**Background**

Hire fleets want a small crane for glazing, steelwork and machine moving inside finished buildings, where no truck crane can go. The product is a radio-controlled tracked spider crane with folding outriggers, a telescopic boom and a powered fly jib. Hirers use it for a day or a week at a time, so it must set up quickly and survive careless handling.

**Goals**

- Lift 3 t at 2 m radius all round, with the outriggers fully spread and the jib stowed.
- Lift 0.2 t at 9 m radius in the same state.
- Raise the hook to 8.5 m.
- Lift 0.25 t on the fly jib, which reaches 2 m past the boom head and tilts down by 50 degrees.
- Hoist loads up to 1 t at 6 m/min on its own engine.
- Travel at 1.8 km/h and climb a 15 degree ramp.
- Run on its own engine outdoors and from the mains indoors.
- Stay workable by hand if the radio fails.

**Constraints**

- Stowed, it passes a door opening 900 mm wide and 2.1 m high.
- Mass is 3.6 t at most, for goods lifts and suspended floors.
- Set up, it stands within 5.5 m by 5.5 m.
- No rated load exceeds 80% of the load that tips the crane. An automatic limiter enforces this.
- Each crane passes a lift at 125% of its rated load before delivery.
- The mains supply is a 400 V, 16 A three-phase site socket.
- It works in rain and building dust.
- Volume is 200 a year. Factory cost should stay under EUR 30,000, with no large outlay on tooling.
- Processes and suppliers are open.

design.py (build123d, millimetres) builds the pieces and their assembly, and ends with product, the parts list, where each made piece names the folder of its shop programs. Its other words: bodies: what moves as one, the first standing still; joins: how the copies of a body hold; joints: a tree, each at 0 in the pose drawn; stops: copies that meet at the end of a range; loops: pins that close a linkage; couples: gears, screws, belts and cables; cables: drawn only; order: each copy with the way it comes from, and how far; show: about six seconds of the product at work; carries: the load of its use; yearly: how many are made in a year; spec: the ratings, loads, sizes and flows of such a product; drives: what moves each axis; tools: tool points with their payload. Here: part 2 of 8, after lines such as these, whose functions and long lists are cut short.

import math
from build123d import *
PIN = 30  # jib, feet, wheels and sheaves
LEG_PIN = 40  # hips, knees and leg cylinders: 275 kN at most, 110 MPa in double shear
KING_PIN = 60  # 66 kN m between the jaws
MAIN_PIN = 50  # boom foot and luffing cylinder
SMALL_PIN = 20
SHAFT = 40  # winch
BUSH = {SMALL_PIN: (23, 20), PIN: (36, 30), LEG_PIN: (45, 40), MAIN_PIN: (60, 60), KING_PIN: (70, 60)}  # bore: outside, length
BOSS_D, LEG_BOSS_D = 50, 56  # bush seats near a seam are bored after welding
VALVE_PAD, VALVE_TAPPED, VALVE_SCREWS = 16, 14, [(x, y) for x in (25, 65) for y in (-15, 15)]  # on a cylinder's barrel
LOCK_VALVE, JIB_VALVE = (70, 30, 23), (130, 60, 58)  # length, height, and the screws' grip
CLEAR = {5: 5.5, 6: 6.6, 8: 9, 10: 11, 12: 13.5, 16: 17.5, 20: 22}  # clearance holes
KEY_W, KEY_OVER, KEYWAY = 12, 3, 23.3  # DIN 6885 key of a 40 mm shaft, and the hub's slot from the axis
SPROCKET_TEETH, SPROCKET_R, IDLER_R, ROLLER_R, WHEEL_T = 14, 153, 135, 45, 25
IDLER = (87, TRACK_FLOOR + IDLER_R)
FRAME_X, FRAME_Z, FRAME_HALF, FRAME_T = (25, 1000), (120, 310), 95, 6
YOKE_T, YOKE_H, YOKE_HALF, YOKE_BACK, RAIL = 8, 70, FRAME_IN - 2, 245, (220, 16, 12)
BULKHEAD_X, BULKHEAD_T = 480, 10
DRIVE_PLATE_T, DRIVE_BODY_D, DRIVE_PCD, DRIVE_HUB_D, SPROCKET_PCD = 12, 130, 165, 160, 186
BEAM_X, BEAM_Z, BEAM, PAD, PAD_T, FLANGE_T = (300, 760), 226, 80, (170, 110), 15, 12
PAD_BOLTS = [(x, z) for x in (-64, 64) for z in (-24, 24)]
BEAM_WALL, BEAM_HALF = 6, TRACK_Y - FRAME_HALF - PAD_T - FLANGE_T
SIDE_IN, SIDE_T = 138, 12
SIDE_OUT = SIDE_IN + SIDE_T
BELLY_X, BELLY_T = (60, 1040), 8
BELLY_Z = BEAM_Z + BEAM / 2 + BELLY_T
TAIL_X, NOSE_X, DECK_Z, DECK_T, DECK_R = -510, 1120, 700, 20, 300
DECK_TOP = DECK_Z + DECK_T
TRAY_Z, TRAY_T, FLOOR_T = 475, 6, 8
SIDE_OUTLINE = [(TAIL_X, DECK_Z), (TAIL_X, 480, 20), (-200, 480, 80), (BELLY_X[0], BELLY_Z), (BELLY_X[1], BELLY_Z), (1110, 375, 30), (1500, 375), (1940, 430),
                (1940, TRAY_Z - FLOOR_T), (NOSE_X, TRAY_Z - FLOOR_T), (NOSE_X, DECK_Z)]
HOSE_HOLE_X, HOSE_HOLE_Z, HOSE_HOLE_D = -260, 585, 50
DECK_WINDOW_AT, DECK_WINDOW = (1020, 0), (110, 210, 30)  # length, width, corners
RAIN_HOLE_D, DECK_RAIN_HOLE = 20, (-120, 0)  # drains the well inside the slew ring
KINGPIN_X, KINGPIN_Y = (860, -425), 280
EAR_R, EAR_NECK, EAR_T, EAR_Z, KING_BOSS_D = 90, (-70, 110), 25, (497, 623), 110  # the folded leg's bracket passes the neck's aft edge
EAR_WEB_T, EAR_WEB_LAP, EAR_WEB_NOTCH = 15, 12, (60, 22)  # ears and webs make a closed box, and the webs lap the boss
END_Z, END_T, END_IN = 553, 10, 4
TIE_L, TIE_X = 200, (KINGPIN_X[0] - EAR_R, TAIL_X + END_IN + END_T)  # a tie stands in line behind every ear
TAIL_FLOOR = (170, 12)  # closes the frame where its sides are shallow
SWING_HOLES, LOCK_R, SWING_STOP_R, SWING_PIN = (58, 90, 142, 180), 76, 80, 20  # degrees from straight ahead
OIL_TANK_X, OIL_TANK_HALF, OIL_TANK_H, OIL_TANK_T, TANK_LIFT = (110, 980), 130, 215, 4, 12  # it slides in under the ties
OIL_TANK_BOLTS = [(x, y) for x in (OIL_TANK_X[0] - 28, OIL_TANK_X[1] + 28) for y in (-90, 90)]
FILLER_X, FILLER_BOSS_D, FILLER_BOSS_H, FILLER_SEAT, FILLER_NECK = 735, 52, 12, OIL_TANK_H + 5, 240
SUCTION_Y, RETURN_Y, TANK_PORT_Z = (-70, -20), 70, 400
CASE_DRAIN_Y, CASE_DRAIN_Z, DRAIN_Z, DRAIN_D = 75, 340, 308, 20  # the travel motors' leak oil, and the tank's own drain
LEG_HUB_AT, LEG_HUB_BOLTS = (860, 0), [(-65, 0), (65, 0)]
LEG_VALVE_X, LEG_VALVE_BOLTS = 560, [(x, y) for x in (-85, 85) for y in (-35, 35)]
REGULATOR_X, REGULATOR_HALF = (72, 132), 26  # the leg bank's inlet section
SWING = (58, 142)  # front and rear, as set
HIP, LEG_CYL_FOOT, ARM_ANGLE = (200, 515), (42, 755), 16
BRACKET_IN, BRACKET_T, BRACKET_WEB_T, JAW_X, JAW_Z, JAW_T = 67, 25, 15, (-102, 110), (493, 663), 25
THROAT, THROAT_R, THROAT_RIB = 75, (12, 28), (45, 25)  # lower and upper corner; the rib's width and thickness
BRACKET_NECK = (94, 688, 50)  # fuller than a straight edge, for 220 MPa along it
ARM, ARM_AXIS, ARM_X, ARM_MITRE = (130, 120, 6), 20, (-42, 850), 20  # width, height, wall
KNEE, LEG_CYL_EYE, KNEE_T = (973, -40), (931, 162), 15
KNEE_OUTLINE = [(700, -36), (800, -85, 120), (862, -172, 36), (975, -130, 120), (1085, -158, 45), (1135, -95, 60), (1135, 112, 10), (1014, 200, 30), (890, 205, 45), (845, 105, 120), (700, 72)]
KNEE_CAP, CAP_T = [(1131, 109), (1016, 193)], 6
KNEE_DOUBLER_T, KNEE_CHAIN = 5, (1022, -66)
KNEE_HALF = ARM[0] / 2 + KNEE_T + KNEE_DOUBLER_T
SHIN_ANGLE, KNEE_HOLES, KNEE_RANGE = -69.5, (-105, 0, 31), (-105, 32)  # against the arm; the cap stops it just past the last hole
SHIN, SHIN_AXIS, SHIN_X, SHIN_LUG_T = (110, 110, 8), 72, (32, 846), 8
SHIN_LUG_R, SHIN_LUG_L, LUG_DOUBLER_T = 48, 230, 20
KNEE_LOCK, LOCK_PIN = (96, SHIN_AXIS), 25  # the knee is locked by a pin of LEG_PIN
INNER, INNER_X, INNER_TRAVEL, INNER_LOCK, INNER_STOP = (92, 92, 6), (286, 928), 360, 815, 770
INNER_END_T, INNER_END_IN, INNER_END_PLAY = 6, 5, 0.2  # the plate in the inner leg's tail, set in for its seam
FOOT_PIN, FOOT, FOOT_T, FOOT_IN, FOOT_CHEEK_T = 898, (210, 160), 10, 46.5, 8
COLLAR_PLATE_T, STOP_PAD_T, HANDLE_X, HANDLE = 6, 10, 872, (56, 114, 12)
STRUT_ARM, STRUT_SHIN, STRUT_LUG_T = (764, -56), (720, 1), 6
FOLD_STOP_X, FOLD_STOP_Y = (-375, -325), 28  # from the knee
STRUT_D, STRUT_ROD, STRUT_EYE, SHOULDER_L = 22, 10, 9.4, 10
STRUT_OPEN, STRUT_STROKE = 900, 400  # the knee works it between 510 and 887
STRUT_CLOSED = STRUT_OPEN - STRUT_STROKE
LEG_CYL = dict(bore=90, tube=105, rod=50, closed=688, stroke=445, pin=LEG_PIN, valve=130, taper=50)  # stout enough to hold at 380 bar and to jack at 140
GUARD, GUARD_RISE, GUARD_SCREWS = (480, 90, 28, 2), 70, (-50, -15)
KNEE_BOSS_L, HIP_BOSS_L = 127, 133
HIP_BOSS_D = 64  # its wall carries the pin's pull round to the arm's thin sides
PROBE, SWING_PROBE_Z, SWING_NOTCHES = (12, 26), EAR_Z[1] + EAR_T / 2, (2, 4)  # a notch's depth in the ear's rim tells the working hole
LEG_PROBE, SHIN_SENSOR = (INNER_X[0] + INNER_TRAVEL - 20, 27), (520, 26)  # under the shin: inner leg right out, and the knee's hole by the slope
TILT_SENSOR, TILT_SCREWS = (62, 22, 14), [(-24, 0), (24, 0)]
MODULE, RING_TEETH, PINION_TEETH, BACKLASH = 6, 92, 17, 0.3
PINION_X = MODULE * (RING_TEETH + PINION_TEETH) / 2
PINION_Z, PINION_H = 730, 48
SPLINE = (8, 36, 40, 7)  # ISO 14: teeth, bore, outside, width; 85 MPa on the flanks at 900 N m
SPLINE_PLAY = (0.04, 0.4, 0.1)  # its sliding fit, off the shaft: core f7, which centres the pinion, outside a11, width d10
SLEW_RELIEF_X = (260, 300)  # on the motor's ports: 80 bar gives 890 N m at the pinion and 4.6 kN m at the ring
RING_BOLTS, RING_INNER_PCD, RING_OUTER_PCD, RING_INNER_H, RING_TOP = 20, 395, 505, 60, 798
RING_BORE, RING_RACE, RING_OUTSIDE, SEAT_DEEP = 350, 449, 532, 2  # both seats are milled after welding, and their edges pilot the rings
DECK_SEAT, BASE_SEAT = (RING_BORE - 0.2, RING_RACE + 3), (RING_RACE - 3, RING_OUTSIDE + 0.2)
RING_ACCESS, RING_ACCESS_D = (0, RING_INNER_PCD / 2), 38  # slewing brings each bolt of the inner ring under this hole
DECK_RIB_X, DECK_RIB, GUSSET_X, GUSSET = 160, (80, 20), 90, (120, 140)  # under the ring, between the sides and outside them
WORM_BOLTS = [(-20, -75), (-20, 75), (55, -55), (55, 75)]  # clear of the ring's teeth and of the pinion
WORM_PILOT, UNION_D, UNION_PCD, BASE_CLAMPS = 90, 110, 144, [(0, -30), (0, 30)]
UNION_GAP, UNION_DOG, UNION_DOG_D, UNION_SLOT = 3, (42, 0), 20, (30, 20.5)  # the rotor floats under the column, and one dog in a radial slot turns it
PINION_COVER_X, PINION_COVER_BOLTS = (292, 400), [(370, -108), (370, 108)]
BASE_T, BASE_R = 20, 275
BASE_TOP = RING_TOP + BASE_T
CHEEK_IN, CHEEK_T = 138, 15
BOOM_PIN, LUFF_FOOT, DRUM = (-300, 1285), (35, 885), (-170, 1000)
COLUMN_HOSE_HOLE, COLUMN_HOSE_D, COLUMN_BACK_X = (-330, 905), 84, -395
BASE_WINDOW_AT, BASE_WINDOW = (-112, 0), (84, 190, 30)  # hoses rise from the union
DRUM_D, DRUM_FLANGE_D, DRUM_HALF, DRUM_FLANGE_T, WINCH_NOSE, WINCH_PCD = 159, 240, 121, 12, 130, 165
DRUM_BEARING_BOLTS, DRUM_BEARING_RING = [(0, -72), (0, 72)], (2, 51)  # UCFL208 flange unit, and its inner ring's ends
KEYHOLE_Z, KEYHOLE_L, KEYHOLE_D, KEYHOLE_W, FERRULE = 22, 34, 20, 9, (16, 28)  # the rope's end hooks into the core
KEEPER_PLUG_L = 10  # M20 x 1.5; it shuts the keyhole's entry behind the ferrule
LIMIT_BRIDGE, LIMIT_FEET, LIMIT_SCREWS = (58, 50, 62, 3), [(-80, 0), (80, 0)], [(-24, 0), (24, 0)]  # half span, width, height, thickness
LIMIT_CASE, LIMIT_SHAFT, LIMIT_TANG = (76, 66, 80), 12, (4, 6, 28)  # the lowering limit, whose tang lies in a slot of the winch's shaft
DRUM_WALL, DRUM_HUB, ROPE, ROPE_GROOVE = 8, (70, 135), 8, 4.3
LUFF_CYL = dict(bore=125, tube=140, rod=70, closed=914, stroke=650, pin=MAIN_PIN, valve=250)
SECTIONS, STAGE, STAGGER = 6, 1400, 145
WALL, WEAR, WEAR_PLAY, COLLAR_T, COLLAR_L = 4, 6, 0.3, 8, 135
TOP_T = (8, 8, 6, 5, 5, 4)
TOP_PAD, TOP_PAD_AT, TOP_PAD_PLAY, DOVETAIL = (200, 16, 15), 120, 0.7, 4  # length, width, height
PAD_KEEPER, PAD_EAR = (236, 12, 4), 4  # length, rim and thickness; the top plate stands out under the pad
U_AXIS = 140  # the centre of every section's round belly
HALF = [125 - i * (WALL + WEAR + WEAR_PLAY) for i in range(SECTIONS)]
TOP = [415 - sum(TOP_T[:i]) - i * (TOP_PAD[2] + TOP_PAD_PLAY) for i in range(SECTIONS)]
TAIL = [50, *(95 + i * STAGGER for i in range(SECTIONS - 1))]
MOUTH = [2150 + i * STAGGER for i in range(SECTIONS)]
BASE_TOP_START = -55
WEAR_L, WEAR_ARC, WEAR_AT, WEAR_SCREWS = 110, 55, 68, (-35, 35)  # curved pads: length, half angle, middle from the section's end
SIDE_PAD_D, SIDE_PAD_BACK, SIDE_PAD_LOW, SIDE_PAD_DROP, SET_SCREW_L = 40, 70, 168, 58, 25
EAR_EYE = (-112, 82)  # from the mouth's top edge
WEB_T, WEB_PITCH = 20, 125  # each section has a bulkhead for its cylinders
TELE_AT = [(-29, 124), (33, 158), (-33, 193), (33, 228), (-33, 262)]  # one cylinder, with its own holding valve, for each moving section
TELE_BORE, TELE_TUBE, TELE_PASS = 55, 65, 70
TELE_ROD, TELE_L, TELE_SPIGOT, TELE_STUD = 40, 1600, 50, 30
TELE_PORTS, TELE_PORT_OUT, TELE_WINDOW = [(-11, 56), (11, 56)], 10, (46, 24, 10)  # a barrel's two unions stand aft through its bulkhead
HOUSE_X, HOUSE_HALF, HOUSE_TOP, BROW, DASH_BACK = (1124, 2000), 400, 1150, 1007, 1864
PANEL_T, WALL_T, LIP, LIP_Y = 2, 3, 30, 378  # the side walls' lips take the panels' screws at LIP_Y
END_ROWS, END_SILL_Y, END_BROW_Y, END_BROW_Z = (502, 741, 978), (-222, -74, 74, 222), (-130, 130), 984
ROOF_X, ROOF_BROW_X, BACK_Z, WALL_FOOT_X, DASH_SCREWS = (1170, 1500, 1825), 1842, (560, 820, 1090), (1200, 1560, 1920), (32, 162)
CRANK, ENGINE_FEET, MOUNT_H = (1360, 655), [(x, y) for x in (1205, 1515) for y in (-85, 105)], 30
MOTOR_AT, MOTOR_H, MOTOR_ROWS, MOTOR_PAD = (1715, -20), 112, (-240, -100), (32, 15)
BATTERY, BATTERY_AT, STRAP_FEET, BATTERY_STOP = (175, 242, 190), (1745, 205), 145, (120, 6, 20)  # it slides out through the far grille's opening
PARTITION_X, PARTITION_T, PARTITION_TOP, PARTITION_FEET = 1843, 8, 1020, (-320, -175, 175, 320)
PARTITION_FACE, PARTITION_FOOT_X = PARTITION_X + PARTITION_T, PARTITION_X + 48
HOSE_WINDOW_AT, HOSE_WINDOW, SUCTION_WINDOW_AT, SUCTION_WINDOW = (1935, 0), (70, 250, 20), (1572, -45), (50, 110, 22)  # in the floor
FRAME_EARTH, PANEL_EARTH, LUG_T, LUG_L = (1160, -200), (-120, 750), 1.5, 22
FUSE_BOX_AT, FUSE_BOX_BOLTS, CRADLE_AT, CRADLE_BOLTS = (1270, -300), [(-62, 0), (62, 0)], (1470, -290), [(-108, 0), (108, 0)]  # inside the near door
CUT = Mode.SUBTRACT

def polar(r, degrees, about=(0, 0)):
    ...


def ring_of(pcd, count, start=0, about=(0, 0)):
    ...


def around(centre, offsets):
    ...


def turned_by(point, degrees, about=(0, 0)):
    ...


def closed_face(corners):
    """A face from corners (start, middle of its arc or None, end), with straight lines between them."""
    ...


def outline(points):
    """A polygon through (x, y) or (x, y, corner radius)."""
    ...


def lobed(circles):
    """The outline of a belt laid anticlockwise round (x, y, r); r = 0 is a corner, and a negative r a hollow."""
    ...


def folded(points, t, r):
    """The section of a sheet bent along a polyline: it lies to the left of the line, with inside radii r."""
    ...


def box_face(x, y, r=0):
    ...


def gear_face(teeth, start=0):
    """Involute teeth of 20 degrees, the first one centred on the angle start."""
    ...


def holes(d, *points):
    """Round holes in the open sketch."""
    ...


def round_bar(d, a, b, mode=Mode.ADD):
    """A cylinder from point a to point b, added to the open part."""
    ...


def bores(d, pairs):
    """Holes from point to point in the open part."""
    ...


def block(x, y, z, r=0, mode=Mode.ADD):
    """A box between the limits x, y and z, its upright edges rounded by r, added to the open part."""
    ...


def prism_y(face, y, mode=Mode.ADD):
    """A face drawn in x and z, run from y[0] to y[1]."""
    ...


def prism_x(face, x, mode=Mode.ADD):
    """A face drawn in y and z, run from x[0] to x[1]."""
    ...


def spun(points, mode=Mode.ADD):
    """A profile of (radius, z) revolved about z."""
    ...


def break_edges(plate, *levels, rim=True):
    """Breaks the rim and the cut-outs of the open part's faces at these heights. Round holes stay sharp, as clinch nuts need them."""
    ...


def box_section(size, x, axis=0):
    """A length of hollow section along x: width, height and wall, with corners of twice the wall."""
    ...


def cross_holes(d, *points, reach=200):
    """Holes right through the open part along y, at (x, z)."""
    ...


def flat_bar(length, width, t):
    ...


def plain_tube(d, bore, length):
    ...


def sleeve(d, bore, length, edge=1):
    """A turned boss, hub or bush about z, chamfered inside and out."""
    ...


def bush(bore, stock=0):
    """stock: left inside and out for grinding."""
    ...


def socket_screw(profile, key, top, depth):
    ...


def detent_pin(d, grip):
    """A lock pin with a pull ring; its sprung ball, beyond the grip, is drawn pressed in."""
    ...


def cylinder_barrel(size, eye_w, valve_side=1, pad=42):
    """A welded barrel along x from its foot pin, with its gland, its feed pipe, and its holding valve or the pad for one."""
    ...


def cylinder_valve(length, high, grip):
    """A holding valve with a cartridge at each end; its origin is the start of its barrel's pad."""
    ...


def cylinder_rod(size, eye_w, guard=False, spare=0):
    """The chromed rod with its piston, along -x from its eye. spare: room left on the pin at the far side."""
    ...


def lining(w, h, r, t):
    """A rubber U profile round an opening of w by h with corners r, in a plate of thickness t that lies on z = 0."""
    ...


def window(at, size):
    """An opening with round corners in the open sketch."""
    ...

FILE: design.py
def make_yoke_arm():
    with BuildPart() as arm:
        with BuildSketch():
            add(box_face((-38, YOKE_BACK - IDLER[0]), (-YOKE_H / 2, YOKE_H / 2)))
            holes(PIN, (0, 0))
        extrude(amount=YOKE_T)
    return arm.part


def make_yoke_bridge():
    with BuildPart() as bridge:
        with BuildSketch():
            Rectangle(2 * YOKE_HALF, YOKE_H)
            holes(CLEAR[16], (0, 0))
        extrude(amount=YOKE_T)
    return bridge.part


TENSIONER_L = BULKHEAD_X - YOKE_BACK - YOKE_T


def make_track_tensioner():
    coils = [p for k in range(6) for p in ((28, 14 + 24 * k), (40, 14 + 24 * k, 7), (40, 32 + 24 * k, 7), (28, 32 + 24 * k))]
    with BuildPart() as unit:
        spun([(0, 0), (40, 0), (40, 10), (28, 10), *coils, (28, 156), (40, 156), (40, 166), (24, 166), (24, TENSIONER_L), (0, TENSIONER_L)])
        bores(16, [((0, 0, 0), (0, 0, 26)), ((0, 0, TENSIONER_L), (0, 0, TENSIONER_L - 26))])
    return unit.part


SPROCKET_SEAT = FRAME_HALF - WHEEL_T / 2


def make_travel_motor():
    with BuildPart() as motor:  # z points outboard from the drive plate
        spun([(0, -150), (55, -150), (DRIVE_BODY_D / 2, -140), (DRIVE_BODY_D / 2, 0), (95, 0), (95, 14), (50, 14), (50, 100), (56, 100), (56, 120), (0, 120)])
        bores(12, [((x, y, 0), (x, y, 14)) for x, y in ring_of(DRIVE_PCD, 6)])
    return motor.part


def make_travel_hub():
    r = DRIVE_HUB_D / 2
    with BuildPart() as hub:
        spun([(50.05, 16), (r, 16), (r, SPROCKET_SEAT - 16), (105, SPROCKET_SEAT - 16), (105, SPROCKET_SEAT), (r, SPROCKET_SEAT), (r, 186), (r - 6, 192), (r - 14, 192), (r - 16, 188), (0, 188),
              (0, 120.2), (56.2, 120.2), (56.2, 99.8), (50.05, 99.8)])
        bores(10, [((x, y, SPROCKET_SEAT), (x, y, SPROCKET_SEAT - 16)) for x, y in ring_of(SPROCKET_PCD, 8)])
        for x, y in ring_of(80, 2, 90):
            round_bar(18, (x, y, 188), (x, y, 192))  # oil plugs
    return hub.part


# ======== Chassis


def make_chassis_side():
    with BuildPart() as side:
        with BuildSketch():
            add(outline(SIDE_OUTLINE))
            holes(HOSE_HOLE_D, (HOSE_HOLE_X, HOSE_HOLE_Z))
        extrude(amount=SIDE_T)
        break_edges(side, 0, SIDE_T)
    return side.part


def make_chassis_belly():
    with BuildPart() as belly:
        with BuildSketch():
            add(box_face(BELLY_X, (-SIDE_OUT - 8, SIDE_OUT + 8), 10))
            holes(CLEAR[8], *OIL_TANK_BOLTS)
        extrude(amount=BELLY_T)
    return belly.part


def ring_seat(diameters, z):
    inner, outer = (d / 2 for d in diameters)
    spun([(inner, z), (outer, z), (outer, z + SEAT_DEEP), (inner, z + SEAT_DEEP)], CUT)


def deck_plate():
    with BuildPart() as deck:
        with BuildSketch() as plan:
            Circle(DECK_R)
            add(box_face((TAIL_X, NOSE_X), (-SIDE_OUT - 8, SIDE_OUT + 8), 10))
            fillet([v for v in plan.vertices() if abs(v.X) < DECK_R - 1], 2)
            window(DECK_WINDOW_AT, DECK_WINDOW)
            holes(UNION_D + 1, (0, 0))
            holes(RAIN_HOLE_D, DECK_RAIN_HOLE)
            holes(WORM_PILOT + 0.5, (PINION_X, 0))
            holes(70, (FILLER_X, 0))
            holes(16, *ring_of(RING_INNER_PCD, RING_BOLTS))
            holes(10, *ring_of(UNION_PCD, 4, 45))
            holes(CLEAR[12], *around((PINION_X, 0), WORM_BOLTS))
            holes(8, *PINION_COVER_BOLTS, *around((LEG_VALVE_X, 0), LEG_VALVE_BOLTS), *around(LEG_HUB_AT, LEG_HUB_BOLTS))
        extrude(amount=DECK_T)
    return deck.part


def make_chassis_deck():
    with BuildPart() as deck:
        add(deck_plate())
        break_edges(deck, 0, DECK_T)
        ring_seat(DECK_SEAT, DECK_T - SEAT_DEEP)
    return deck.part


def make_deck_rib():
    half = [(SIDE_IN, DECK_Z - DECK_RIB[0]), (SIDE_IN, DECK_Z - 28), (92, DECK_Z - 28, 10), (92, DECK_Z)]
    with BuildPart() as rib:  # the rear legs' hoses pass its corners
        with BuildSketch():
            add(outline(half + [(-y, *rest) for y, *rest in half[::-1]]))
        extrude(amount=DECK_RIB[1])
    return rib.part


def make_deck_gusset():
    out, deep = GUSSET
    with BuildPart() as gusset:
        with BuildSketch():
            add(outline([(SIDE_OUT, DECK_Z), (SIDE_OUT, DECK_Z - deep), (SIDE_OUT + 15, DECK_Z - deep), (SIDE_OUT + out, DECK_Z - 15), (SIDE_OUT + out, DECK_Z)]))
        extrude(amount=SIDE_T)
    return gusset.part


def make_deck_trim():
    return lining(*DECK_WINDOW, DECK_T)


def make_hose_hole_trim():
    return lining(HOSE_HOLE_D, HOSE_HOLE_D, HOSE_HOLE_D / 2, SIDE_T)


def make_chassis_end():
    with BuildPart() as end:
        with BuildSketch():
            add(box_face((-SIDE_IN, SIDE_IN), (END_Z, DECK_Z)))
        extrude(amount=END_T)
    return end.part


def make_cross_beam():
    with BuildPart() as beam:
        box_section((BEAM, BEAM, BEAM_WALL), (-BEAM_HALF, BEAM_HALF))
    return beam.part


def make_beam_flange():
    with BuildPart() as flange:
        with BuildSketch():
            RectangleRounded(*PAD, 10)
            holes(CLEAR[12], *PAD_BOLTS)
            holes(20, (0, 0))  # vents the beam
        extrude(amount=FLANGE_T)
    return flange.part


def ear_blank():
    (aft, fore), root = EAR_NECK, SIDE_OUT - KINGPIN_Y
    Circle(EAR_R)
    add(outline([(aft, 0), (aft, root + 5, 18), (-EAR_R, root + 5), (-EAR_R, root), (fore, root), (fore, -10, 40), polar(EAR_R - 1, 25)]))
    holes(KING_BOSS_D + 0.4, (0, 0))


def make_upper_ear():
    with BuildPart() as ear:
        with BuildSketch():
            ear_blank()
            holes(SWING_PIN, *(polar(LOCK_R, a + 180) for a in SWING_HOLES))
            holes(40, *(polar(EAR_R + 20 - deep, a) for a, deep in zip(SWING, SWING_NOTCHES)))
        extrude(amount=EAR_T)
    return ear.part


def make_lower_ear():
    first, last, r = SWING_HOLES[0], SWING_HOLES[-1], 8.3
    at = lambda radius, a: Vector(*polar(radius, a))
    arc = lambda radius: [at(radius, a) for a in (first, (first + last) / 2, last)]
    corner = lambda a, turns: [at(SWING_STOP_R, a) + at(r, a + turn) for turn in turns]
    start, middle, end = arc(EAR_R + r)
    with BuildPart() as ear:
        with BuildSketch():
            ear_blank()
            add(closed_face([(start + at(r, first - 90), middle, end + at(r, last + 90)), corner(last, (90, 135, 180)),
                             arc(SWING_STOP_R - r)[::-1], corner(first, (180, 225, 270))]), mode=CUT)  # the swing stop runs in this step of the rim
        extrude(amount=EAR_T)
    return ear.part


def make_ear_web():
    length, deep = EAR_WEB_NOTCH
    with BuildPart() as web:
        with BuildSketch():
            add(box_face((SIDE_OUT - KINGPIN_Y, EAR_WEB_LAP), (EAR_Z[0] + EAR_T, EAR_Z[1])))
            add(box_face((-length, length), (EAR_Z[1] - deep, EAR_Z[1] + deep), 6), mode=CUT)  # clears the lock pin's tip
        extrude(amount=EAR_WEB_T)
    return web.part


def make_ear_tie():
    return flat_bar(TIE_L, 2 * SIDE_IN, EAR_T)


def make_tail_floor():
    return flat_bar(TAIL_FLOOR[0], 2 * SIDE_IN, TAIL_FLOOR[1])


def make_kingpin_boss():
    return sleeve(KING_BOSS_D, BUSH[KING_PIN][0], JAW_Z[1] - JAW_Z[0] - 0.6)


def make_tray_floor():
    with BuildPart() as floor:
        with BuildSketch():
            add(box_face((NOSE_X, HOUSE_X[1] - TRAY_T), (TRAY_T - HOUSE_HALF, HOUSE_HALF - TRAY_T)))
            window(HOSE_WINDOW_AT, HOSE_WINDOW)
            window(SUCTION_WINDOW_AT, SUCTION_WINDOW)
            holes(50, (CRANK[0] + 200, 250))  # exhaust
            holes(CLEAR[10], *ENGINE_FEET)
            holes(CLEAR[8], *((x, s * LIP_Y) for x in WALL_FOOT_X for s in (-1, 1)), *((PARTITION_FOOT_X, y) for y in PARTITION_FEET))
            holes(8, FRAME_EARTH, *around(BATTERY_AT, [(0, -STRAP_FEET), (0, STRAP_FEET)]))
            holes(6, *around(FUSE_BOX_AT, FUSE_BOX_BOLTS), *around(CRADLE_AT, CRADLE_BOLTS))
        extrude(amount=FLOOR_T)
    return floor.part


def make_hose_window_trim():
    return lining(*HOSE_WINDOW, FLOOR_T)


def make_suction_window_trim():
    return lining(*SUCTION_WINDOW, FLOOR_T)


def make_motor_pad():
    with BuildPart() as pad:
        with BuildSketch():
            add(box_face((-MOTOR_PAD[0] / 2, MOTOR_PAD[0] / 2), (MOTOR_ROWS[0] - 20, MOTOR_ROWS[1] + 20), 5))
            holes(12, *((0, y) for y in MOTOR_ROWS))
        extrude(amount=MOTOR_PAD[1])
    return pad.part


def make_tray_skirt():
    with BuildPart() as skirt:
        with BuildSketch():
            add(outline([(NOSE_X, TRAY_Z), (NOSE_X, 460), (1310, 460, 120), (1440, 372, 30), (1824, 377, 100), (HOUSE_X[1], 412), (HOUSE_X[1], TRAY_Z)]))
        extrude(amount=TRAY_T)
    return skirt.part


def make_tray_band():
    with BuildPart() as band:
        with BuildSketch():
            add(box_face((TRAY_T - HOUSE_HALF, HOUSE_HALF - TRAY_T), (412, TRAY_Z)))
        extrude(amount=TRAY_T)
    return band.part


def make_sill():
    with BuildPart() as sill:
        with BuildSketch():
            add(box_face((-350, 350), (TRAY_Z, END_ROWS[0] + 15)))
            holes(6, *((y, END_ROWS[0]) for y in END_SILL_Y))
        extrude(amount=TRAY_T)
    return sill.part


def make_ring_guard():
    at = lambda r, a: Vector(*polar(r, a))
    inner, outer = DECK_R - 8, DECK_R - 5
    with BuildPart() as guard:
        extrude(closed_face([(at(outer, 24), at(outer, 180), at(outer, -24)), (at(inner, -24), at(inner, 180), at(inner, 24))]), amount=RING_TOP - DECK_TOP - 5)
    return guard.part


def make_pinion_cover():
    h = RING_TOP - DECK_TOP - 3
    with BuildPart() as cover:
        prism_x(folded([(123, 2), (90, 2), (90, h), (-90, h), (-90, 2), (-123, 2)], 2, 2), PINION_COVER_X)
        bores(CLEAR[8], [((x, y, 0), (x, y, 2)) for x, y in PINION_COVER_BOLTS])
    return cover.part


def tank_side(x, high, t):
    """It closes one side of a tank's hood, and its top corners follow the hood's bends."""
    with BuildPart() as side:
        with BuildSketch():
            add(outline([(x[0] + t, TANK_LIFT), (x[1] - t, TANK_LIFT), (x[1] - t, high - t, t), (x[0] + t, high - t, t)]))
        extrude(amount=t)
    return side.part


def tank_floor(x, half, t):
    with BuildPart() as floor:
        block((x[0] + t, x[1] - t), (t - half, half - t), (0, t))
    return floor.part


def make_oil_tank_side():
    return tank_side(OIL_TANK_X, OIL_TANK_H, OIL_TANK_T)


def make_oil_tank_floor():
    return tank_floor(OIL_TANK_X, OIL_TANK_HALF, OIL_TANK_T)  # 42 L


def make_oil_tank_hood():
    (x0, x1), t = OIL_TANK_X, OIL_TANK_T
    with BuildPart() as hood:
        prism_y(folded([(x1 + 45, t), (x1, t), (x1, OIL_TANK_H), (x0, OIL_TANK_H), (x0, t), (x0 - 45, t)], t, t), (-OIL_TANK_HALF, OIL_TANK_HALF))
        bores(CLEAR[8], [((x, y, 0), (x, y, t)) for x, y in OIL_TANK_BOLTS])
        round_bar(FILLER_BOSS_D + 0.4, (FILLER_X, 0, OIL_TANK_H - t), (FILLER_X, 0, OIL_TANK_H), CUT)
        bores(32.4, [((x1 - t, y, TANK_PORT_Z - BELLY_Z), (x1, y, TANK_PORT_Z - BELLY_Z)) for y in (*SUCTION_Y, RETURN_Y)])
        bores(DRAIN_D + 0.4, [((x1 - t, y, CASE_DRAIN_Z - BELLY_Z), (x1, y, CASE_DRAIN_Z - BELLY_Z)) for y in (-CASE_DRAIN_Y, CASE_DRAIN_Y)] + [((x0, 0, DRAIN_Z - BELLY_Z), (x0 + t, 0, DRAIN_Z - BELLY_Z))])
    return hood.part


def make_tank_foot_bar():
    with BuildPart() as bar:
        with BuildSketch():
            Rectangle(26, 2 * OIL_TANK_HALF - 40)
            holes(8, *((0, y) for _, y in OIL_TANK_BOLTS[:2]))
        extrude(amount=8)
    return bar.part


def make_filler_boss():
    return plain_tube(FILLER_BOSS_D, 30, FILLER_BOSS_H)


def make_oil_filler():
    with BuildPart() as filler:
        spun([(11, -FILLER_BOSS_H), (15, -FILLER_BOSS_H), (15, 0), (22, 0), (22, FILLER_NECK), (33, FILLER_NECK), (33, FILLER_NECK + 30, 6), (0, FILLER_NECK + 30), (0, FILLER_NECK + 20), (11, FILLER_NECK + 20)])
    return filler.part


def make_tank_fitting():
    with BuildPart() as fitting:
        spun([(12.5, -10), (16, -10), (16, 0), (20, 0), (20, 8), (15, 8), (15, 26), (12.5, 26)])
    return fitting.part


def make_leak_oil_port():
    with BuildPart() as port:
        spun([(5, -6), (DRAIN_D / 2, -6), (DRAIN_D / 2, 0), (14, 0), (14, 8), (7, 8), (7, 26), (5, 26)])
    return port.part


def make_drain_valve():
    with BuildPart() as valve:
        spun([(6, -4), (DRAIN_D / 2, -4), (DRAIN_D / 2, 0), (14, 0), (14, 22), (11, 22), (11, 40), (0, 40), (0, 15), (6, 15)])
    return valve.part


def make_leg_valve_bank():
    with BuildPart() as bank:
        block((-100, 100), (-50, 50), (0, 20), 6)
        block((-72, 72), (-45, 45), (20, 85), 4)
        block(REGULATOR_X, (-REGULATOR_HALF, REGULATOR_HALF), (20, 85))
        round_bar(24, (sum(REGULATOR_X) / 2, 0, 85), (sum(REGULATOR_X) / 2, 0, 110))
        for x in (-54, -18, 18, 54):
            round_bar(32, (x, -105, 48), (x, 105, 48))
            for y in (-22, 22):
                round_bar(20, (x, y, 85), (x, y, 97))
        bores(CLEAR[8], [((x, y, 0), (x, y, 20)) for x, y in LEG_VALVE_BOLTS])
    return bank.part


# ======== Outriggers


def make_bracket_cheek():
    (low, high), (lower, upper) = JAW_Z, THROAT_R
    with BuildPart() as cheek:
        with BuildSketch():
            add(lobed([(-55, low, 0), (-55, low - JAW_T - 6, 0), (125, low - JAW_T + 14, 20), (*HIP, 48), BRACKET_NECK, (*LEG_CYL_FOOT, 44), (-55, high + JAW_T + 6, 0), (-55, high, 0),
                       (THROAT - upper, high - upper, -upper), (THROAT - lower, low + lower, -lower)]))
            holes(LEG_PIN, HIP, LEG_CYL_FOOT)
        extrude(amount=BRACKET_T)
    return cheek.part


def make_throat_rib():
    (low, high), (lower, upper), (wide, t) = JAW_Z, THROAT_R, THROAT_RIB
    with BuildPart() as rib:
        with BuildSketch():
            add(outline([(10, high), (THROAT, high, upper), (THROAT, low, lower), (30, low), (30, low - 22), (THROAT + wide, low - 22, 20), (THROAT + wide, high + wide, 30), (10, high + wide)]))
        extrude(amount=t)
    return rib.part


def bracket_jaw(hole, x):
    with BuildPart() as jaw:
        with BuildSketch():
            add(outline([(JAW_X[0], -BRACKET_IN, 45), (JAW_X[1], -BRACKET_IN), (JAW_X[1], BRACKET_IN), (JAW_X[0], BRACKET_IN, 45)]))
            holes(KING_PIN, (0, 0))
            holes(hole, (x, 0))
        extrude(amount=JAW_T)
    return jaw.part


def make_upper_jaw():
    return bracket_jaw(SWING_PIN, -LOCK_R)


def make_lower_jaw():
    return bracket_jaw(16, SWING_STOP_R)


def make_bracket_web():
    with BuildPart() as web:
        with BuildSketch():
            add(box_face((-BRACKET_IN, BRACKET_IN), JAW_Z))
            holes(PROBE[0], (0, SWING_PROBE_Z))
        extrude(amount=BRACKET_WEB_T)
    return web.part


def make_leg_arm():
    lean = math.tan(math.radians(ARM_MITRE)) * 100
    with BuildPart() as arm:
        box_section(ARM, (ARM_X[0] - lean, ARM_X[1]))
        prism_y(outline([(ARM_X[0] - lean, -100), (ARM_X[0] + lean, 100), (ARM_X[0] - 100, 100), (ARM_X[0] - 100, -100)]), (-100, 100), CUT)
        cross_holes(HIP_BOSS_D + 0.2, (0, -ARM_AXIS))
    return arm.part


def make_hip_boss():
    return sleeve(HIP_BOSS_D, BUSH[LEG_PIN][0], HIP_BOSS_L)  # its seams lie in countersinks of the arm and are dressed flush


def make_knee_boss():
    return sleeve(LEG_BOSS_D, BUSH[LEG_PIN][0], KNEE_BOSS_L)


def make_knee_plate():
    with BuildPart() as plate:
        with BuildSketch():
            add(outline(KNEE_OUTLINE))
            holes(LEG_PIN, KNEE, LEG_CYL_EYE, *(turned_by(KNEE_LOCK, SHIN_ANGLE + a, KNEE) for a in KNEE_HOLES))
            holes(6, KNEE_CHAIN)
        extrude(amount=KNEE_T)
    return plate.part


def make_knee_doubler():
    bent, flat = (turned_by(KNEE_LOCK, SHIN_ANGLE + a, KNEE) for a in KNEE_HOLES[1:])
    with BuildPart() as doubler:
        with BuildSketch():
            add(lobed([(*KNEE, 44), (*bent, 35), (*flat, 35)]))
            holes(LEG_PIN, KNEE, bent, flat)
            holes(CLEAR[6], KNEE_CHAIN)
        extrude(amount=KNEE_DOUBLER_T)
    return doubler.part


def make_knee_cap():
    x, angle = KNEE_CAP[0][0], SHIN_ANGLE + KNEE_RANGE[1]
    back = turned_by((0, SHIN_AXIS + SHIN[1] / 2), angle, KNEE)
    stop = back[1] + (x - CAP_T - back[0]) * math.tan(math.radians(angle))
    with BuildPart() as cap:  # the straightened shin meets its lower edge
        prism_y(folded([(x, stop), *KNEE_CAP], CAP_T, CAP_T), (-ARM[0] / 2, ARM[0] / 2))
    return cap.part


def make_strut_lug():
    with BuildPart() as lug:
        with BuildSketch():
            add(lobed([(20, 16, 0), (-20, 16, 0), (0, 0, 11)]))
            holes(6, (0, 0))
        extrude(amount=STRUT_LUG_T)
    return lug.part


def make_fold_stop():
    under = ARM_AXIS - ARM[1] / 2
    a, b = (turned_by((-x, SHIN_AXIS - SHIN[1] / 2), SHIN_ANGLE + KNEE_RANGE[0], KNEE) for x in FOLD_STOP_X)
    with BuildPart() as stop:  # the folded shin lies against it
        with BuildSketch():
            add(outline([(a[0] - 8, under), (*a, 3), (*b, 3), (b[0] + 8, under)]))
        extrude(amount=KNEE_T)
    return stop.part

def make_shin():
    with BuildPart() as shin:
        box_section(SHIN, SHIN_X)
        cross_holes(LEG_PIN, (KNEE_LOCK[0], 0))
        cross_holes(LOCK_PIN, (INNER_LOCK, 0))
        round_bar(CLEAR[10], (INNER_STOP, 0, -SHIN[1] / 2), (INNER_STOP, 0, 0), CUT)
        round_bar(PROBE[0], (*LEG_PROBE, -SHIN[1] / 2), (*LEG_PROBE, 0), CUT)
        bores(5, [((x, y, -SHIN[1] / 2), (x, y, 0)) for x, y in around(SHIN_SENSOR, TILT_SCREWS)])
    return shin.part


def make_stop_pad():
    with BuildPart() as pad:
        with BuildSketch():
            RectangleRounded(32, 40, 5)
            holes(10, (0, 0))
        extrude(amount=STOP_PAD_T)
    return pad.part


def make_shin_lug():
    with BuildPart() as lug:
        with BuildSketch():
            add(lobed([(0, 0, SHIN_LUG_R), (SHIN_LUG_L, 42, 12), (SHIN_LUG_L, 99, 12), (46, 99, 12)]))
            holes(LEG_BOSS_D + 0.4, (0, 0))
            holes(LEG_PIN, KNEE_LOCK)
        extrude(amount=SHIN_LUG_T)
    return lug.part


def make_lug_doubler():
    end, under = SHIN_X[0], SHIN_AXIS - SHIN[1] / 2
    with BuildPart() as doubler:  # inside the lug, it ties the boss to the tube's end and underside
        with BuildSketch():
            add(lobed([(0, 0, SHIN_LUG_R - 6), (155, under - 6, 0), (155, under, 0), (end, under, 0), (end, 92, 0), (end - 6, 92, 0)]))
            holes(LEG_BOSS_D + 0.4, (0, 0))
        extrude(amount=LUG_DOUBLER_T)
    return doubler.part


def make_shin_doubler():
    with BuildPart() as doubler:
        with BuildSketch():
            RectangleRounded(58, 76, 8)
            holes(LOCK_PIN, (0, 0))
        extrude(amount=COLLAR_PLATE_T)
    return doubler.part


STOP_SLOT = INNER_STOP - INNER_TRAVEL + 0.45, INNER_STOP - 0.45


def make_inner_leg():
    with BuildPart() as leg:
        box_section(INNER, INNER_X)
        cross_holes(LOCK_PIN, *((INNER_LOCK - INNER_TRAVEL * f, 0) for f in (0, 0.25, 0.5, 0.75, 1)))
        cross_holes(PIN, (FOOT_PIN, 0))
        with BuildSketch(Plane.XY.offset(-INNER[1] / 2)):
            with Locations((INNER_STOP - INNER_TRAVEL / 2, 0)):
                SlotCenterToCenter(STOP_SLOT[1] - STOP_SLOT[0], CLEAR[10])  # the stop screw runs here
        extrude(amount=INNER[2], mode=CUT)
    return leg.part


def make_inner_leg_end():
    width, height, wall = INNER
    with BuildPart() as end:  # it keeps the tail square where that bears on the shin's floor
        with BuildSketch():
            RectangleRounded(width - 2 * wall - INNER_END_PLAY, height - 2 * wall - INNER_END_PLAY, wall)
            holes(RAIN_HOLE_D, (0, 0))
        extrude(amount=INNER_END_T)
    return end.part


HANDLE_BEND = 20


def make_leg_handle():
    width, high, d = HANDLE
    with BuildPart() as handle:
        with BuildLine(Plane.YZ) as path:
            FilletPolyline((-width / 2, 0), (-width / 2, high), (width / 2, high), (width / 2, 0), radius=HANDLE_BEND)
        with BuildSketch():
            with Locations((0, -width / 2)):
                Circle(d / 2)
        sweep(path=path.line)
    return handle.part


FOOT_PIN_AT = turned_by(turned_by((FOOT_PIN, SHIN_AXIS), SHIN_ANGLE, KNEE), ARM_ANGLE, HIP)


def make_foot_plate():
    half = FOOT[0] / 2 - 45
    with BuildPart() as foot:
        prism_y(folded([polar(55, 165, (-half, 0)), (-half, 0), (half, 0), polar(55, 15, (half, 0))], FOOT_T, 12), (-FOOT[1] / 2, FOOT[1] / 2))
    return foot.part


def make_foot_rib():
    half = FOOT[0] / 2 - 45 - FOOT_T * math.tan(math.radians(7.5))
    with BuildPart() as rib:
        with BuildSketch():
            add(lobed([(*polar(36, 165, (-half, FOOT_T)), 0), (-half, FOOT_T + 0.15, 0), (half, FOOT_T + 0.15, 0), (*polar(36, 15, (half, FOOT_T)), 0), (0, FOOT_PIN_AT[1], 30)]))
            holes(PIN, (0, FOOT_PIN_AT[1]))
        extrude(amount=FOOT_CHEEK_T)
    return rib.part


def make_leg_cylinder():
    return cylinder_barrel(LEG_CYL, 2 * BRACKET_IN - 1, pad=VALVE_PAD)


def make_leg_lock_valve():
    return cylinder_valve(*LOCK_VALVE)


def make_leg_cylinder_rod():
    return cylinder_rod(LEG_CYL, ARM[0] - 1, guard=True)


def make_rod_guard():
    length, width, deep, t = GUARD
    with BuildPart() as guard:
        prism_x(folded([(width / 2, t - deep), (width / 2, t), (-width / 2, t), (-width / 2, t - deep)], t, t), (20 - length, 20))
        bores(CLEAR[6], [((x, 0, 0), (x, 0, t)) for x in GUARD_SCREWS])
    return guard.part


def make_gas_strut():
    with BuildPart() as tube:
        round_bar(16, (0, -STRUT_EYE / 2, 0), (0, STRUT_EYE / 2, 0))
        round_bar(9, (0, 0, 0), (32, 0, 0))
        round_bar(STRUT_D, (30, 0, 0), (STRUT_CLOSED - 22, 0, 0))
        round_bar(STRUT_D - 3, (49.9, 0, 0), (STRUT_STROKE + 65.1, 0, 0), CUT)
        round_bar(STRUT_ROD + 0.1, (60, 0, 0), (STRUT_CLOSED - 22, 0, 0), CUT)
        cross_holes(8.1, (0, 0))
    return tube.part


def make_gas_strut_rod():
    with BuildPart() as rod:
        round_bar(16, (0, -STRUT_EYE / 2, 0), (0, STRUT_EYE / 2, 0))
        round_bar(9, (0, 0, 0), (-20, 0, 0))
        round_bar(STRUT_ROD, (-15, 0, 0), (50 - STRUT_CLOSED, 0, 0))
        round_bar(STRUT_D - 3.1, (50 - STRUT_CLOSED, 0, 0), (65 - STRUT_CLOSED, 0, 0))
        cross_holes(8.1, (0, 0))
    return rod.part


def make_shoulder_screw():
    return socket_screw([(0, -SHOULDER_L - 11), (3, -SHOULDER_L - 11), (3, -SHOULDER_L), (4, -SHOULDER_L), (4, 0), (6.5, 0), (6.5, 5.5), (0, 5.5)], 4, 5.5, 3.3)


def make_inductive_sensor():
    return plain_tube(PROBE[0], 0, PROBE[1])


def make_sensor_nut():
    with BuildPart() as nut:
        with BuildSketch():
            RegularPolygon(8.5, 6, major_radius=False)
            Circle(PROBE[0] / 2, mode=CUT)
        extrude(amount=4)
    return nut.part


def make_tilt_sensor():
    with BuildPart() as sensor:
        with BuildSketch():
            RectangleRounded(*TILT_SENSOR[:2], 4)
            holes(CLEAR[5], *TILT_SCREWS)
        extrude(amount=TILT_SENSOR[2])
    return sensor.part


def make_swing_lock_pin():
    return detent_pin(SWING_PIN, JAW_Z[1] + JAW_T - EAR_Z[1])


def make_knee_lock_pin():
    return detent_pin(LEG_PIN, 2 * KNEE_HALF)


def make_leg_lock_pin():
    return detent_pin(LOCK_PIN, SHIN[0] + 2 * COLLAR_PLATE_T)


def make_bush_20():
    return bush(SMALL_PIN)


def make_bush_30():
    return bush(PIN)


def make_bush_40():
    return bush(LEG_PIN)


def make_bush_50():
    return bush(MAIN_PIN)


def make_bush_60():
    return bush(KING_PIN)  # hardened steel, greased through the kingpin; the leg swings only unloaded


# ======== Slew ring, column and winch


def make_slew_ring_inner():
    bore, race = RING_BORE / 2, RING_RACE / 2
    with BuildPart() as ring:
        spun([(bore, -SEAT_DEEP), (race, -SEAT_DEEP), (race, 30), (race + 7.5, 37.5), (race, 45), (race, RING_INNER_H), (bore, RING_INNER_H)])
        bores(CLEAR[16], [((x, y, -SEAT_DEEP), (x, y, RING_INNER_H)) for x, y in ring_of(RING_INNER_PCD, RING_BOLTS)])
    return ring.part


RING_H = RING_TOP - DECK_TOP
COLUMN_BOLTS = ring_of(RING_OUTER_PCD, RING_BOLTS, 180 / RING_BOLTS)


def make_slew_ring_gear():
    race, top = RING_RACE / 2 + 0.1, RING_H + SEAT_DEEP
    with BuildPart() as ring:
        extrude(Pos(0, 0, 12) * gear_face(RING_TEETH, 180 / RING_TEETH), amount=RING_H - 22)
        round_bar(RING_OUTSIDE, (0, 0, 12), (0, 0, top))
        spun([(0, 0), (race, 0), (race, 30), (race + 7.5, 37.5), (race, 45), (race, top), (0, top)], CUT)
        bores(16, [((x, y, top), (x, y, top - 30)) for x, y in COLUMN_BOLTS])
    return ring.part


PINION_SEAT = PINION_Z - DECK_Z


def make_slew_drive():
    with BuildPart() as drive:  # hangs under the deck
        block((-75, 75), (-92, 92), (-24, 0), 18)
        round_bar(170, (0, 0, -135), (0, 0, -24))
        round_bar(WORM_PILOT, (0, 0, 0), (0, 0, 16))
        round_bar(84, (-95, 78, -80), (120, 78, -80))
        block((120, 135), (28, 128), (-130, -30))
        round_bar(88, (135, 78, -80), (SLEW_RELIEF_X[0], 78, -80))
        block(SLEW_RELIEF_X, (48, 108), (-110, -50))
        for y in (64, 92):
            round_bar(22, (sum(SLEW_RELIEF_X) / 2, y, -50), (sum(SLEW_RELIEF_X) / 2, y, -30))
        spun([(0, -100), (60, -100), (60, -60), (25.05, -60), (25.05, 16), (0, 16)], CUT)
        bores(12, [((x, y, 0), (x, y, -22)) for x, y in WORM_BOLTS])
    return drive.part


def spline_outline(tip_play=0, flank_play=0):
    """Corners of the straight-sided spline's teeth, which stand on a core under its bore."""
    teeth, bore, outside, width = SPLINE
    half = (width - flank_play) / 2
    root, tip = (math.sqrt((d / 2) ** 2 - half**2) for d in (bore - 1, outside - tip_play))
    return [turned_by(p, 360 * k / teeth) for k in range(teeth) for p in ((root, -half), (tip, -half), (tip, half), (root, half))]


def make_slew_drive_shaft():
    top, core = PINION_SEAT + PINION_H - 1, (SPLINE[1] - SPLINE_PLAY[0]) / 2
    with BuildPart() as shaft:
        spun([(0, -99.8), (59.8, -99.8), (59.8, -60.2), (25, -60.2), (25, PINION_SEAT), (core, PINION_SEAT), (core, top), (0, top)])
        extrude(Pos(0, 0, PINION_SEAT) * outline(spline_outline(*SPLINE_PLAY[1:])), amount=top - PINION_SEAT, dir=(0, 0, 1))
        round_bar(12, (0, 0, top), (0, 0, top - 26), CUT)
    return shaft.part


def make_slew_pinion():
    with BuildPart() as pinion:
        with BuildSketch():
            add(gear_face(PINION_TEETH, 180))
            holes(SPLINE[1], (0, 0))
            add(outline(spline_outline()), mode=CUT)
        extrude(amount=PINION_H)
    return pinion.part


def make_pinion_washer():
    return plain_tube(56, CLEAR[12], 5)


def make_rotary_union():
    with BuildPart() as union:  # the oil tank slides out aft beneath it
        spun([(0, -168), (32, -168), (32, -130), (UNION_D / 2, -130), (UNION_D / 2, 0), (88, 0), (88, 12), (35.05, 12), (35.05, -105), (40, -105), (40, -120), (0, -120)])
        bores(CLEAR[10], [((x, y, 0), (x, y, 12)) for x, y in ring_of(UNION_PCD, 4, 45)])
    return union.part


def make_rotary_union_rotor():
    with BuildPart() as rotor:
        spun([(0, -119.8), (39.8, -119.8), (39.8, -105.2), (35, -105.2), (35, 22), (UNION_D / 2, 22), (UNION_D / 2, RING_H - UNION_GAP), (0, RING_H - UNION_GAP)])
        round_bar(UNION_DOG_D, (*UNION_DOG, RING_H - UNION_GAP), (*UNION_DOG, RING_H + BASE_T - UNION_GAP))
        chamfer(rotor.faces().sort_by(Axis.Z)[-1].edges(), 2)
    return rotor.part


def column_plate():
    with BuildPart() as base:
        with BuildSketch():
            Circle(BASE_R)
            add(box_face((-295, 305), (-CHEEK_IN - CHEEK_T - 12, CHEEK_IN + CHEEK_T + 12), 15))
            window(BASE_WINDOW_AT, BASE_WINDOW)
            holes(CLEAR[16], *COLUMN_BOLTS)
            holes(CLEAR[10], *BASE_CLAMPS)  # it is bolted down here for milling
            with Locations(UNION_DOG):
                SlotOverall(*UNION_SLOT, mode=CUT)
            holes(RING_ACCESS_D, RING_ACCESS)
        extrude(amount=BASE_T)
    return base.part


def make_column_base():
    with BuildPart() as base:
        add(column_plate())
        ring_seat(BASE_SEAT, 0)
    return base.part


def blanking_plug(d):
    r = d / 2
    with BuildPart() as plug:
        spun([(0, 0), (r - 3, 0), (r - 3, -10), (r, -10), (r, 0), (r + 3, 0), (r + 3, 2), (0, 2)])
    return plug.part


def make_access_plug():
    return blanking_plug(RING_ACCESS_D)


def make_head_plug():
    return blanking_plug(TELE_PASS)


def make_column_base_trim():
    return lining(*BASE_WINDOW, BASE_T)


def make_column_cheek_trim():
    return lining(COLUMN_HOSE_D, COLUMN_HOSE_D, COLUMN_HOSE_D / 2, CHEEK_T)


def column_cheek(bore, screws):
    with BuildPart() as cheek:
        with BuildSketch():
            add(lobed([(-285, BASE_TOP, 0), (298, BASE_TOP, 0), (282, 858, 20), (-270, 960, 390), (*BOOM_PIN, 70), (-385, 900, 40)]))
            holes(MAIN_PIN, BOOM_PIN, LUFF_FOOT)
            holes(bore, DRUM)
            for d, points in screws.items():
                holes(d, *points)
            holes(COLUMN_HOSE_D, COLUMN_HOSE_HOLE)
        extrude(amount=CHEEK_T)
    return cheek.part


def make_column_near_cheek():
    return column_cheek(WINCH_NOSE + 0.5, {12: ring_of(WINCH_PCD, 6, 0, DRUM)})


def make_column_far_cheek():
    return column_cheek(58, {12: around(DRUM, DRUM_BEARING_BOLTS), 8: around(DRUM, LIMIT_FEET)})


def make_column_back():
    with BuildPart() as back:
        with BuildSketch():
            add(box_face((-CHEEK_IN, CHEEK_IN), (880, 1120)))
        extrude(amount=12)
    return back.part


def make_drum_core():
    with BuildPart() as core:
        add(plain_tube(DRUM_D, DRUM_D - 2 * DRUM_WALL, 2 * DRUM_HALF))
        with BuildSketch(Plane.YZ):
            with Locations((0, KEYHOLE_Z)):
                Circle(KEYHOLE_D / 2)
            with Locations((-KEYHOLE_L / 2, KEYHOLE_Z)):
                SlotCenterToCenter(KEYHOLE_L, KEYHOLE_W)
        extrude(amount=DRUM_D, mode=CUT)
    return core.part


def make_keeper_plug():
    r = KEYHOLE_D / 2
    return socket_screw([(0, -KEEPER_PLUG_L), (r, -KEEPER_PLUG_L), (r, 0), (0, 0)], 10, 0, 5)


def make_drum_web():
    return plain_tube(DRUM_D - 2 * DRUM_WALL - 0.4, DRUM_HUB[0] + 0.4, DRUM_FLANGE_T)  # carries the core at its middle


def make_drum_spacer():
    return plain_tube(51, 41, CHEEK_IN + CHEEK_T + DRUM_BEARING_RING[0] - DRUM_HALF - DRUM_FLANGE_T)


def make_drum_near_flange():
    return plain_tube(DRUM_FLANGE_D, WINCH_NOSE + 10, DRUM_FLANGE_T)


def make_drum_far_flange():
    with BuildPart() as flange:
        with BuildSketch():
            Circle(DRUM_FLANGE_D / 2)
            holes(DRUM_HUB[0] + 0.4, (0, 0))
        extrude(amount=DRUM_FLANGE_T)
    return flange.part


def make_drum_hub():
    d, length = DRUM_HUB
    with BuildPart() as hub:
        add(sleeve(d, SHAFT, length))
        block((0, KEYWAY), (-KEY_W / 2, KEY_W / 2), (-length / 2, length / 2), mode=CUT)
    return hub.part


def make_wound_rope():
    turns = round(2 * DRUM_HALF / ROPE) - 1
    r = DRUM_D / 2 + 2 * ROPE
    seat = math.sqrt((DRUM_D / 2 - DRUM_WALL) ** 2 - (KEYHOLE_L + FERRULE[0] / 2) ** 2) - 0.2
    with BuildPart() as rope:
        spun([(DRUM_D / 2, 0), *(p for k in range(turns) for p in ((r, k * ROPE), (r + 4.5, (k + 0.5) * ROPE, 3))), (r, turns * ROPE), (DRUM_D / 2, turns * ROPE)])
        round_bar(ROPE, (DRUM_D / 2, -KEYHOLE_L, KEYHOLE_Z - 0.5), (seat, -KEYHOLE_L, KEYHOLE_Z - 0.5))
        round_bar(FERRULE[0], (seat, -KEYHOLE_L, KEYHOLE_Z - 0.5), (seat - FERRULE[1], -KEYHOLE_L, KEYHOLE_Z - 0.5))
    return rope.part


WINCH_REACH = CHEEK_IN + CHEEK_T + DRUM_HALF + DRUM_FLANGE_T - DRUM_HUB[1]  # to the shoulder of its shaft
WINCH_END = DRUM_BEARING_RING[1] + 2  # outside the far cheek


def make_winch_drive():
    with BuildPart() as drive:  # z points outboard from the near cheek
        spun([(25.05, -135), (WINCH_NOSE / 2, -135), (WINCH_NOSE / 2, 0), (96, 0), (96, 15), (58, 15), (58, 45), (46, 50), (46, 125, 8), (0, 125), (0, -90), (40, -90), (40, -110), (25.05, -110)])
        block((-28, 28), (35, 88), (58, 135), 4)
        bores(CLEAR[12], [((x, y, 0), (x, y, 15)) for x, y in ring_of(WINCH_PCD, 6)])
    return drive.part


def make_winch_shaft():
    end = -2 * (CHEEK_IN + CHEEK_T) - WINCH_END
    with BuildPart() as shaft:
        spun([(0, -90.2), (39.8, -90.2), (39.8, -109.8), (25, -109.8), (25, -WINCH_REACH), (19.99, -WINCH_REACH), (19.99, end), (0, end)])
        block((15, SHAFT / 2 + KEY_OVER), (0.02 - KEY_W / 2, KEY_W / 2 - 0.02), (4 - WINCH_REACH - DRUM_HUB[1], -3 - WINCH_REACH))
        block((-SHAFT, SHAFT), (-LIMIT_TANG[0] / 2, LIMIT_TANG[0] / 2), (end, end + LIMIT_TANG[1]), mode=CUT)
    return shaft.part


def make_drum_bearing():
    with BuildPart() as housing:  # self-aligning, and bolted up where the shaft stands
        extrude(lobed([(*DRUM_BEARING_BOLTS[0], 15.5), (3, 0, 47), (*DRUM_BEARING_BOLTS[1], 15.5), (-3, 0, 47)]), amount=15)
        round_bar(92, (0, 0, 0), (0, 0, 36))
        spun([(0, 0), (26.6, 0), (26.6, 15), (32.1, 21), (26.6, 27), (26.6, 36), (0, 36)], CUT)
        bores(14, [((x, y, 0), (x, y, 15)) for x, y in DRUM_BEARING_BOLTS])
    return housing.part


def make_drum_bearing_ring():
    low, high = DRUM_BEARING_RING
    with BuildPart() as ring:
        spun([(SHAFT / 2, low), (26.5, low), (26.5, 15), (32, 21), (26.5, 27), (26.5, high), (SHAFT / 2, high)])
    return ring.part


def make_limit_bridge():
    half, wide, high, t = LIMIT_BRIDGE
    toe = LIMIT_FEET[1][0] + 12
    with BuildPart() as bridge:  # it spans the drum's bearing
        prism_y(folded([(toe, t), (half, t), (half, high), (-half, high), (-half, t), (-toe, t)], t, t), (-wide / 2, wide / 2))
        for d, points in ((CLEAR[8], LIMIT_FEET), (CLEAR[5], LIMIT_SCREWS), (LIMIT_TANG[2] + 4, [(0, 0)])):
            bores(d, [((x, y, 0), (x, y, high)) for x, y in points])
    return bridge.part


def make_lowering_limit():
    (length, wide, high), r = LIMIT_CASE, LIMIT_SHAFT / 2 + 0.05
    with BuildPart() as case:
        block((-length / 2, length / 2), (-wide / 2, wide / 2), (0, high), 10)
        chamfer(case.faces().sort_by(Axis.Z)[-1].edges(), 4)
        spun([(0, 0), (r, 0), (r, 20), (12, 20), (12, 30), (0, 30)], CUT)
        bores(5, [((x, y, 0), (x, y, 10)) for x, y in LIMIT_SCREWS])
    return case.part


def make_lowering_limit_shaft():
    r, (wide, deep, span), end = LIMIT_SHAFT / 2, LIMIT_TANG, WINCH_END + 1 - LIMIT_BRIDGE[2]
    with BuildPart() as shaft:
        spun([(0, end), (r, end), (r, 20.2), (11.8, 20.2), (11.8, 29.8), (0, 29.8)])
        block((-span / 2, span / 2), (0.02 - wide / 2, wide / 2 - 0.02), (end - deep, end + 3))
    return shaft.part


def make_luffing_cylinder():
    return cylinder_barrel(LUFF_CYL, 2 * CHEEK_IN - 1, -1)


def make_luffing_cylinder_rod():
    return cylinder_rod(LUFF_CYL, 2 * HALF[0] - 1)




def u_section(r, t, top):
    """A U of outside radius r and wall t about U_AXIS, with straight legs up to top."""
    corner = lambda y: (Vector(y, top), None, Vector(y, top))
    belly = lambda y: (Vector(-y, U_AXIS), Vector(0, U_AXIS - abs(y)), Vector(y, U_AXIS))
    return closed_face([belly(r), corner(r), corner(r - t), belly(t - r), corner(t - r), corner(-r)])


def side_pads(i):
    return [(MOUTH[i] - SIDE_PAD_BACK, z) for z in (SIDE_PAD_LOW, TOP[i] - SIDE_PAD_DROP)]


def keel_holes(d, middle):
    """Two holes on the bottom line of a section, for the screws of a curved pad."""
    bores(d, [((middle + x, 0, U_AXIS), (middle + x, 0, -10)) for x in WEAR_SCREWS])


def boom_shell(i):
    with BuildPart() as shell:
        prism_x(u_section(HALF[i], WALL, TOP[i] - TOP_T[i]), (TAIL[i], MOUTH[i]))
        if i < SECTIONS - 1:
            cross_holes(SIDE_PAD_D + 0.5, *side_pads(i))
            keel_holes(CLEAR[8], MOUTH[i] - WEAR_AT)
        if i:
            keel_holes(4, TAIL[i] + WEAR_AT)
    return shell.part


def top_pad_spots(i):
    """Each at the middle of the pad's outer edge, which also guides the tail sideways."""
    return [Pos(TAIL[i] + TOP_PAD_AT, 0, TOP[i]) * Rot(0, 0, a) * Pos(0, HALF[i] + WEAR - WEAR_PLAY, 0) for a in (0, 180)]


def boom_top(i):
    half = HALF[i] - (WALL / 2 if 0 < i else 0)
    with BuildPart() as top:
        with BuildSketch():
            add(box_face((TAIL[i] if i else BASE_TOP_START, MOUTH[i]), (-half, half)))
            if i:
                add(box_face((TAIL[i], TAIL[i] + 2 * TOP_PAD_AT), (-HALF[i] - PAD_EAR, HALF[i] + PAD_EAR)))
        extrude(amount=TOP_T[i])
        if i == 0:  # the edges of the others lie in their corner welds
            break_edges(top, TOP_T[i])
    return top.part


def boom_bulkhead(i):
    """It takes the rod of its own cylinder and the gland of the one before; the barrels of earlier ones pass through."""
    r, top, passing, blunt = HALF[i] - WALL, TOP[i] - TOP_T[i], TELE_AT[:max(i - 1, 0)], 20
    with BuildPart() as plate:
        with BuildSketch():
            if i < SECTIONS - 1:
                add(closed_face([(Vector(-r, U_AXIS), Vector(0, U_AXIS - r), Vector(r, U_AXIS)), *((p, None, p) for p in (Vector(r, top), Vector(-r, top)))]))
                holes(24, (0, U_AXIS - r))  # drain
                holes(TELE_STUD + 0.5, TELE_AT[i])
                if i:
                    window((TELE_AT[i - 1][0], TELE_AT[i - 1][1] + TELE_PORTS[0][1]), TELE_WINDOW)
                if len(passing) > 1:
                    add(lobed([(*at, blunt) for at in passing]), mode=CUT)
            else:  # the barrels fill the last section's belly, and the plate bridges them
                near, far = around((0, blunt), passing[-2:])
                add(outline([(-r, near[1]), near, far, (r, far[1]), (r, top), (-r, top)]))
            if i:
                holes(TELE_SPIGOT + 0.5, TELE_AT[i - 1])
            if passing:
                holes(TELE_PASS, *passing)
        extrude(amount=WEB_T)
    return plate.part


def boom_collar(i):
    m, top, half = MOUTH[i], TOP[i], HALF[i] + COLLAR_T
    with BuildPart() as collar:
        prism_x(u_section(half, COLLAR_T, top + 120), (m - COLLAR_L, m))
        prism_y(outline([(m - COLLAR_L, -50), (m, -50), (m, 275 - 10 * i, 60), (m - 38, top + 10, 40), (m - 82, top + 112, 16), (m - COLLAR_L, top + 112, 16)]), (-half, half), Mode.INTERSECT)
        cross_holes(16, *side_pads(i))
        keel_holes(8, m - WEAR_AT)
        round_bar(8, (m + EAR_EYE[0], -half, top + EAR_EYE[1]), (m + EAR_EYE[0], 0, top + EAR_EYE[1]), CUT)
    return collar.part
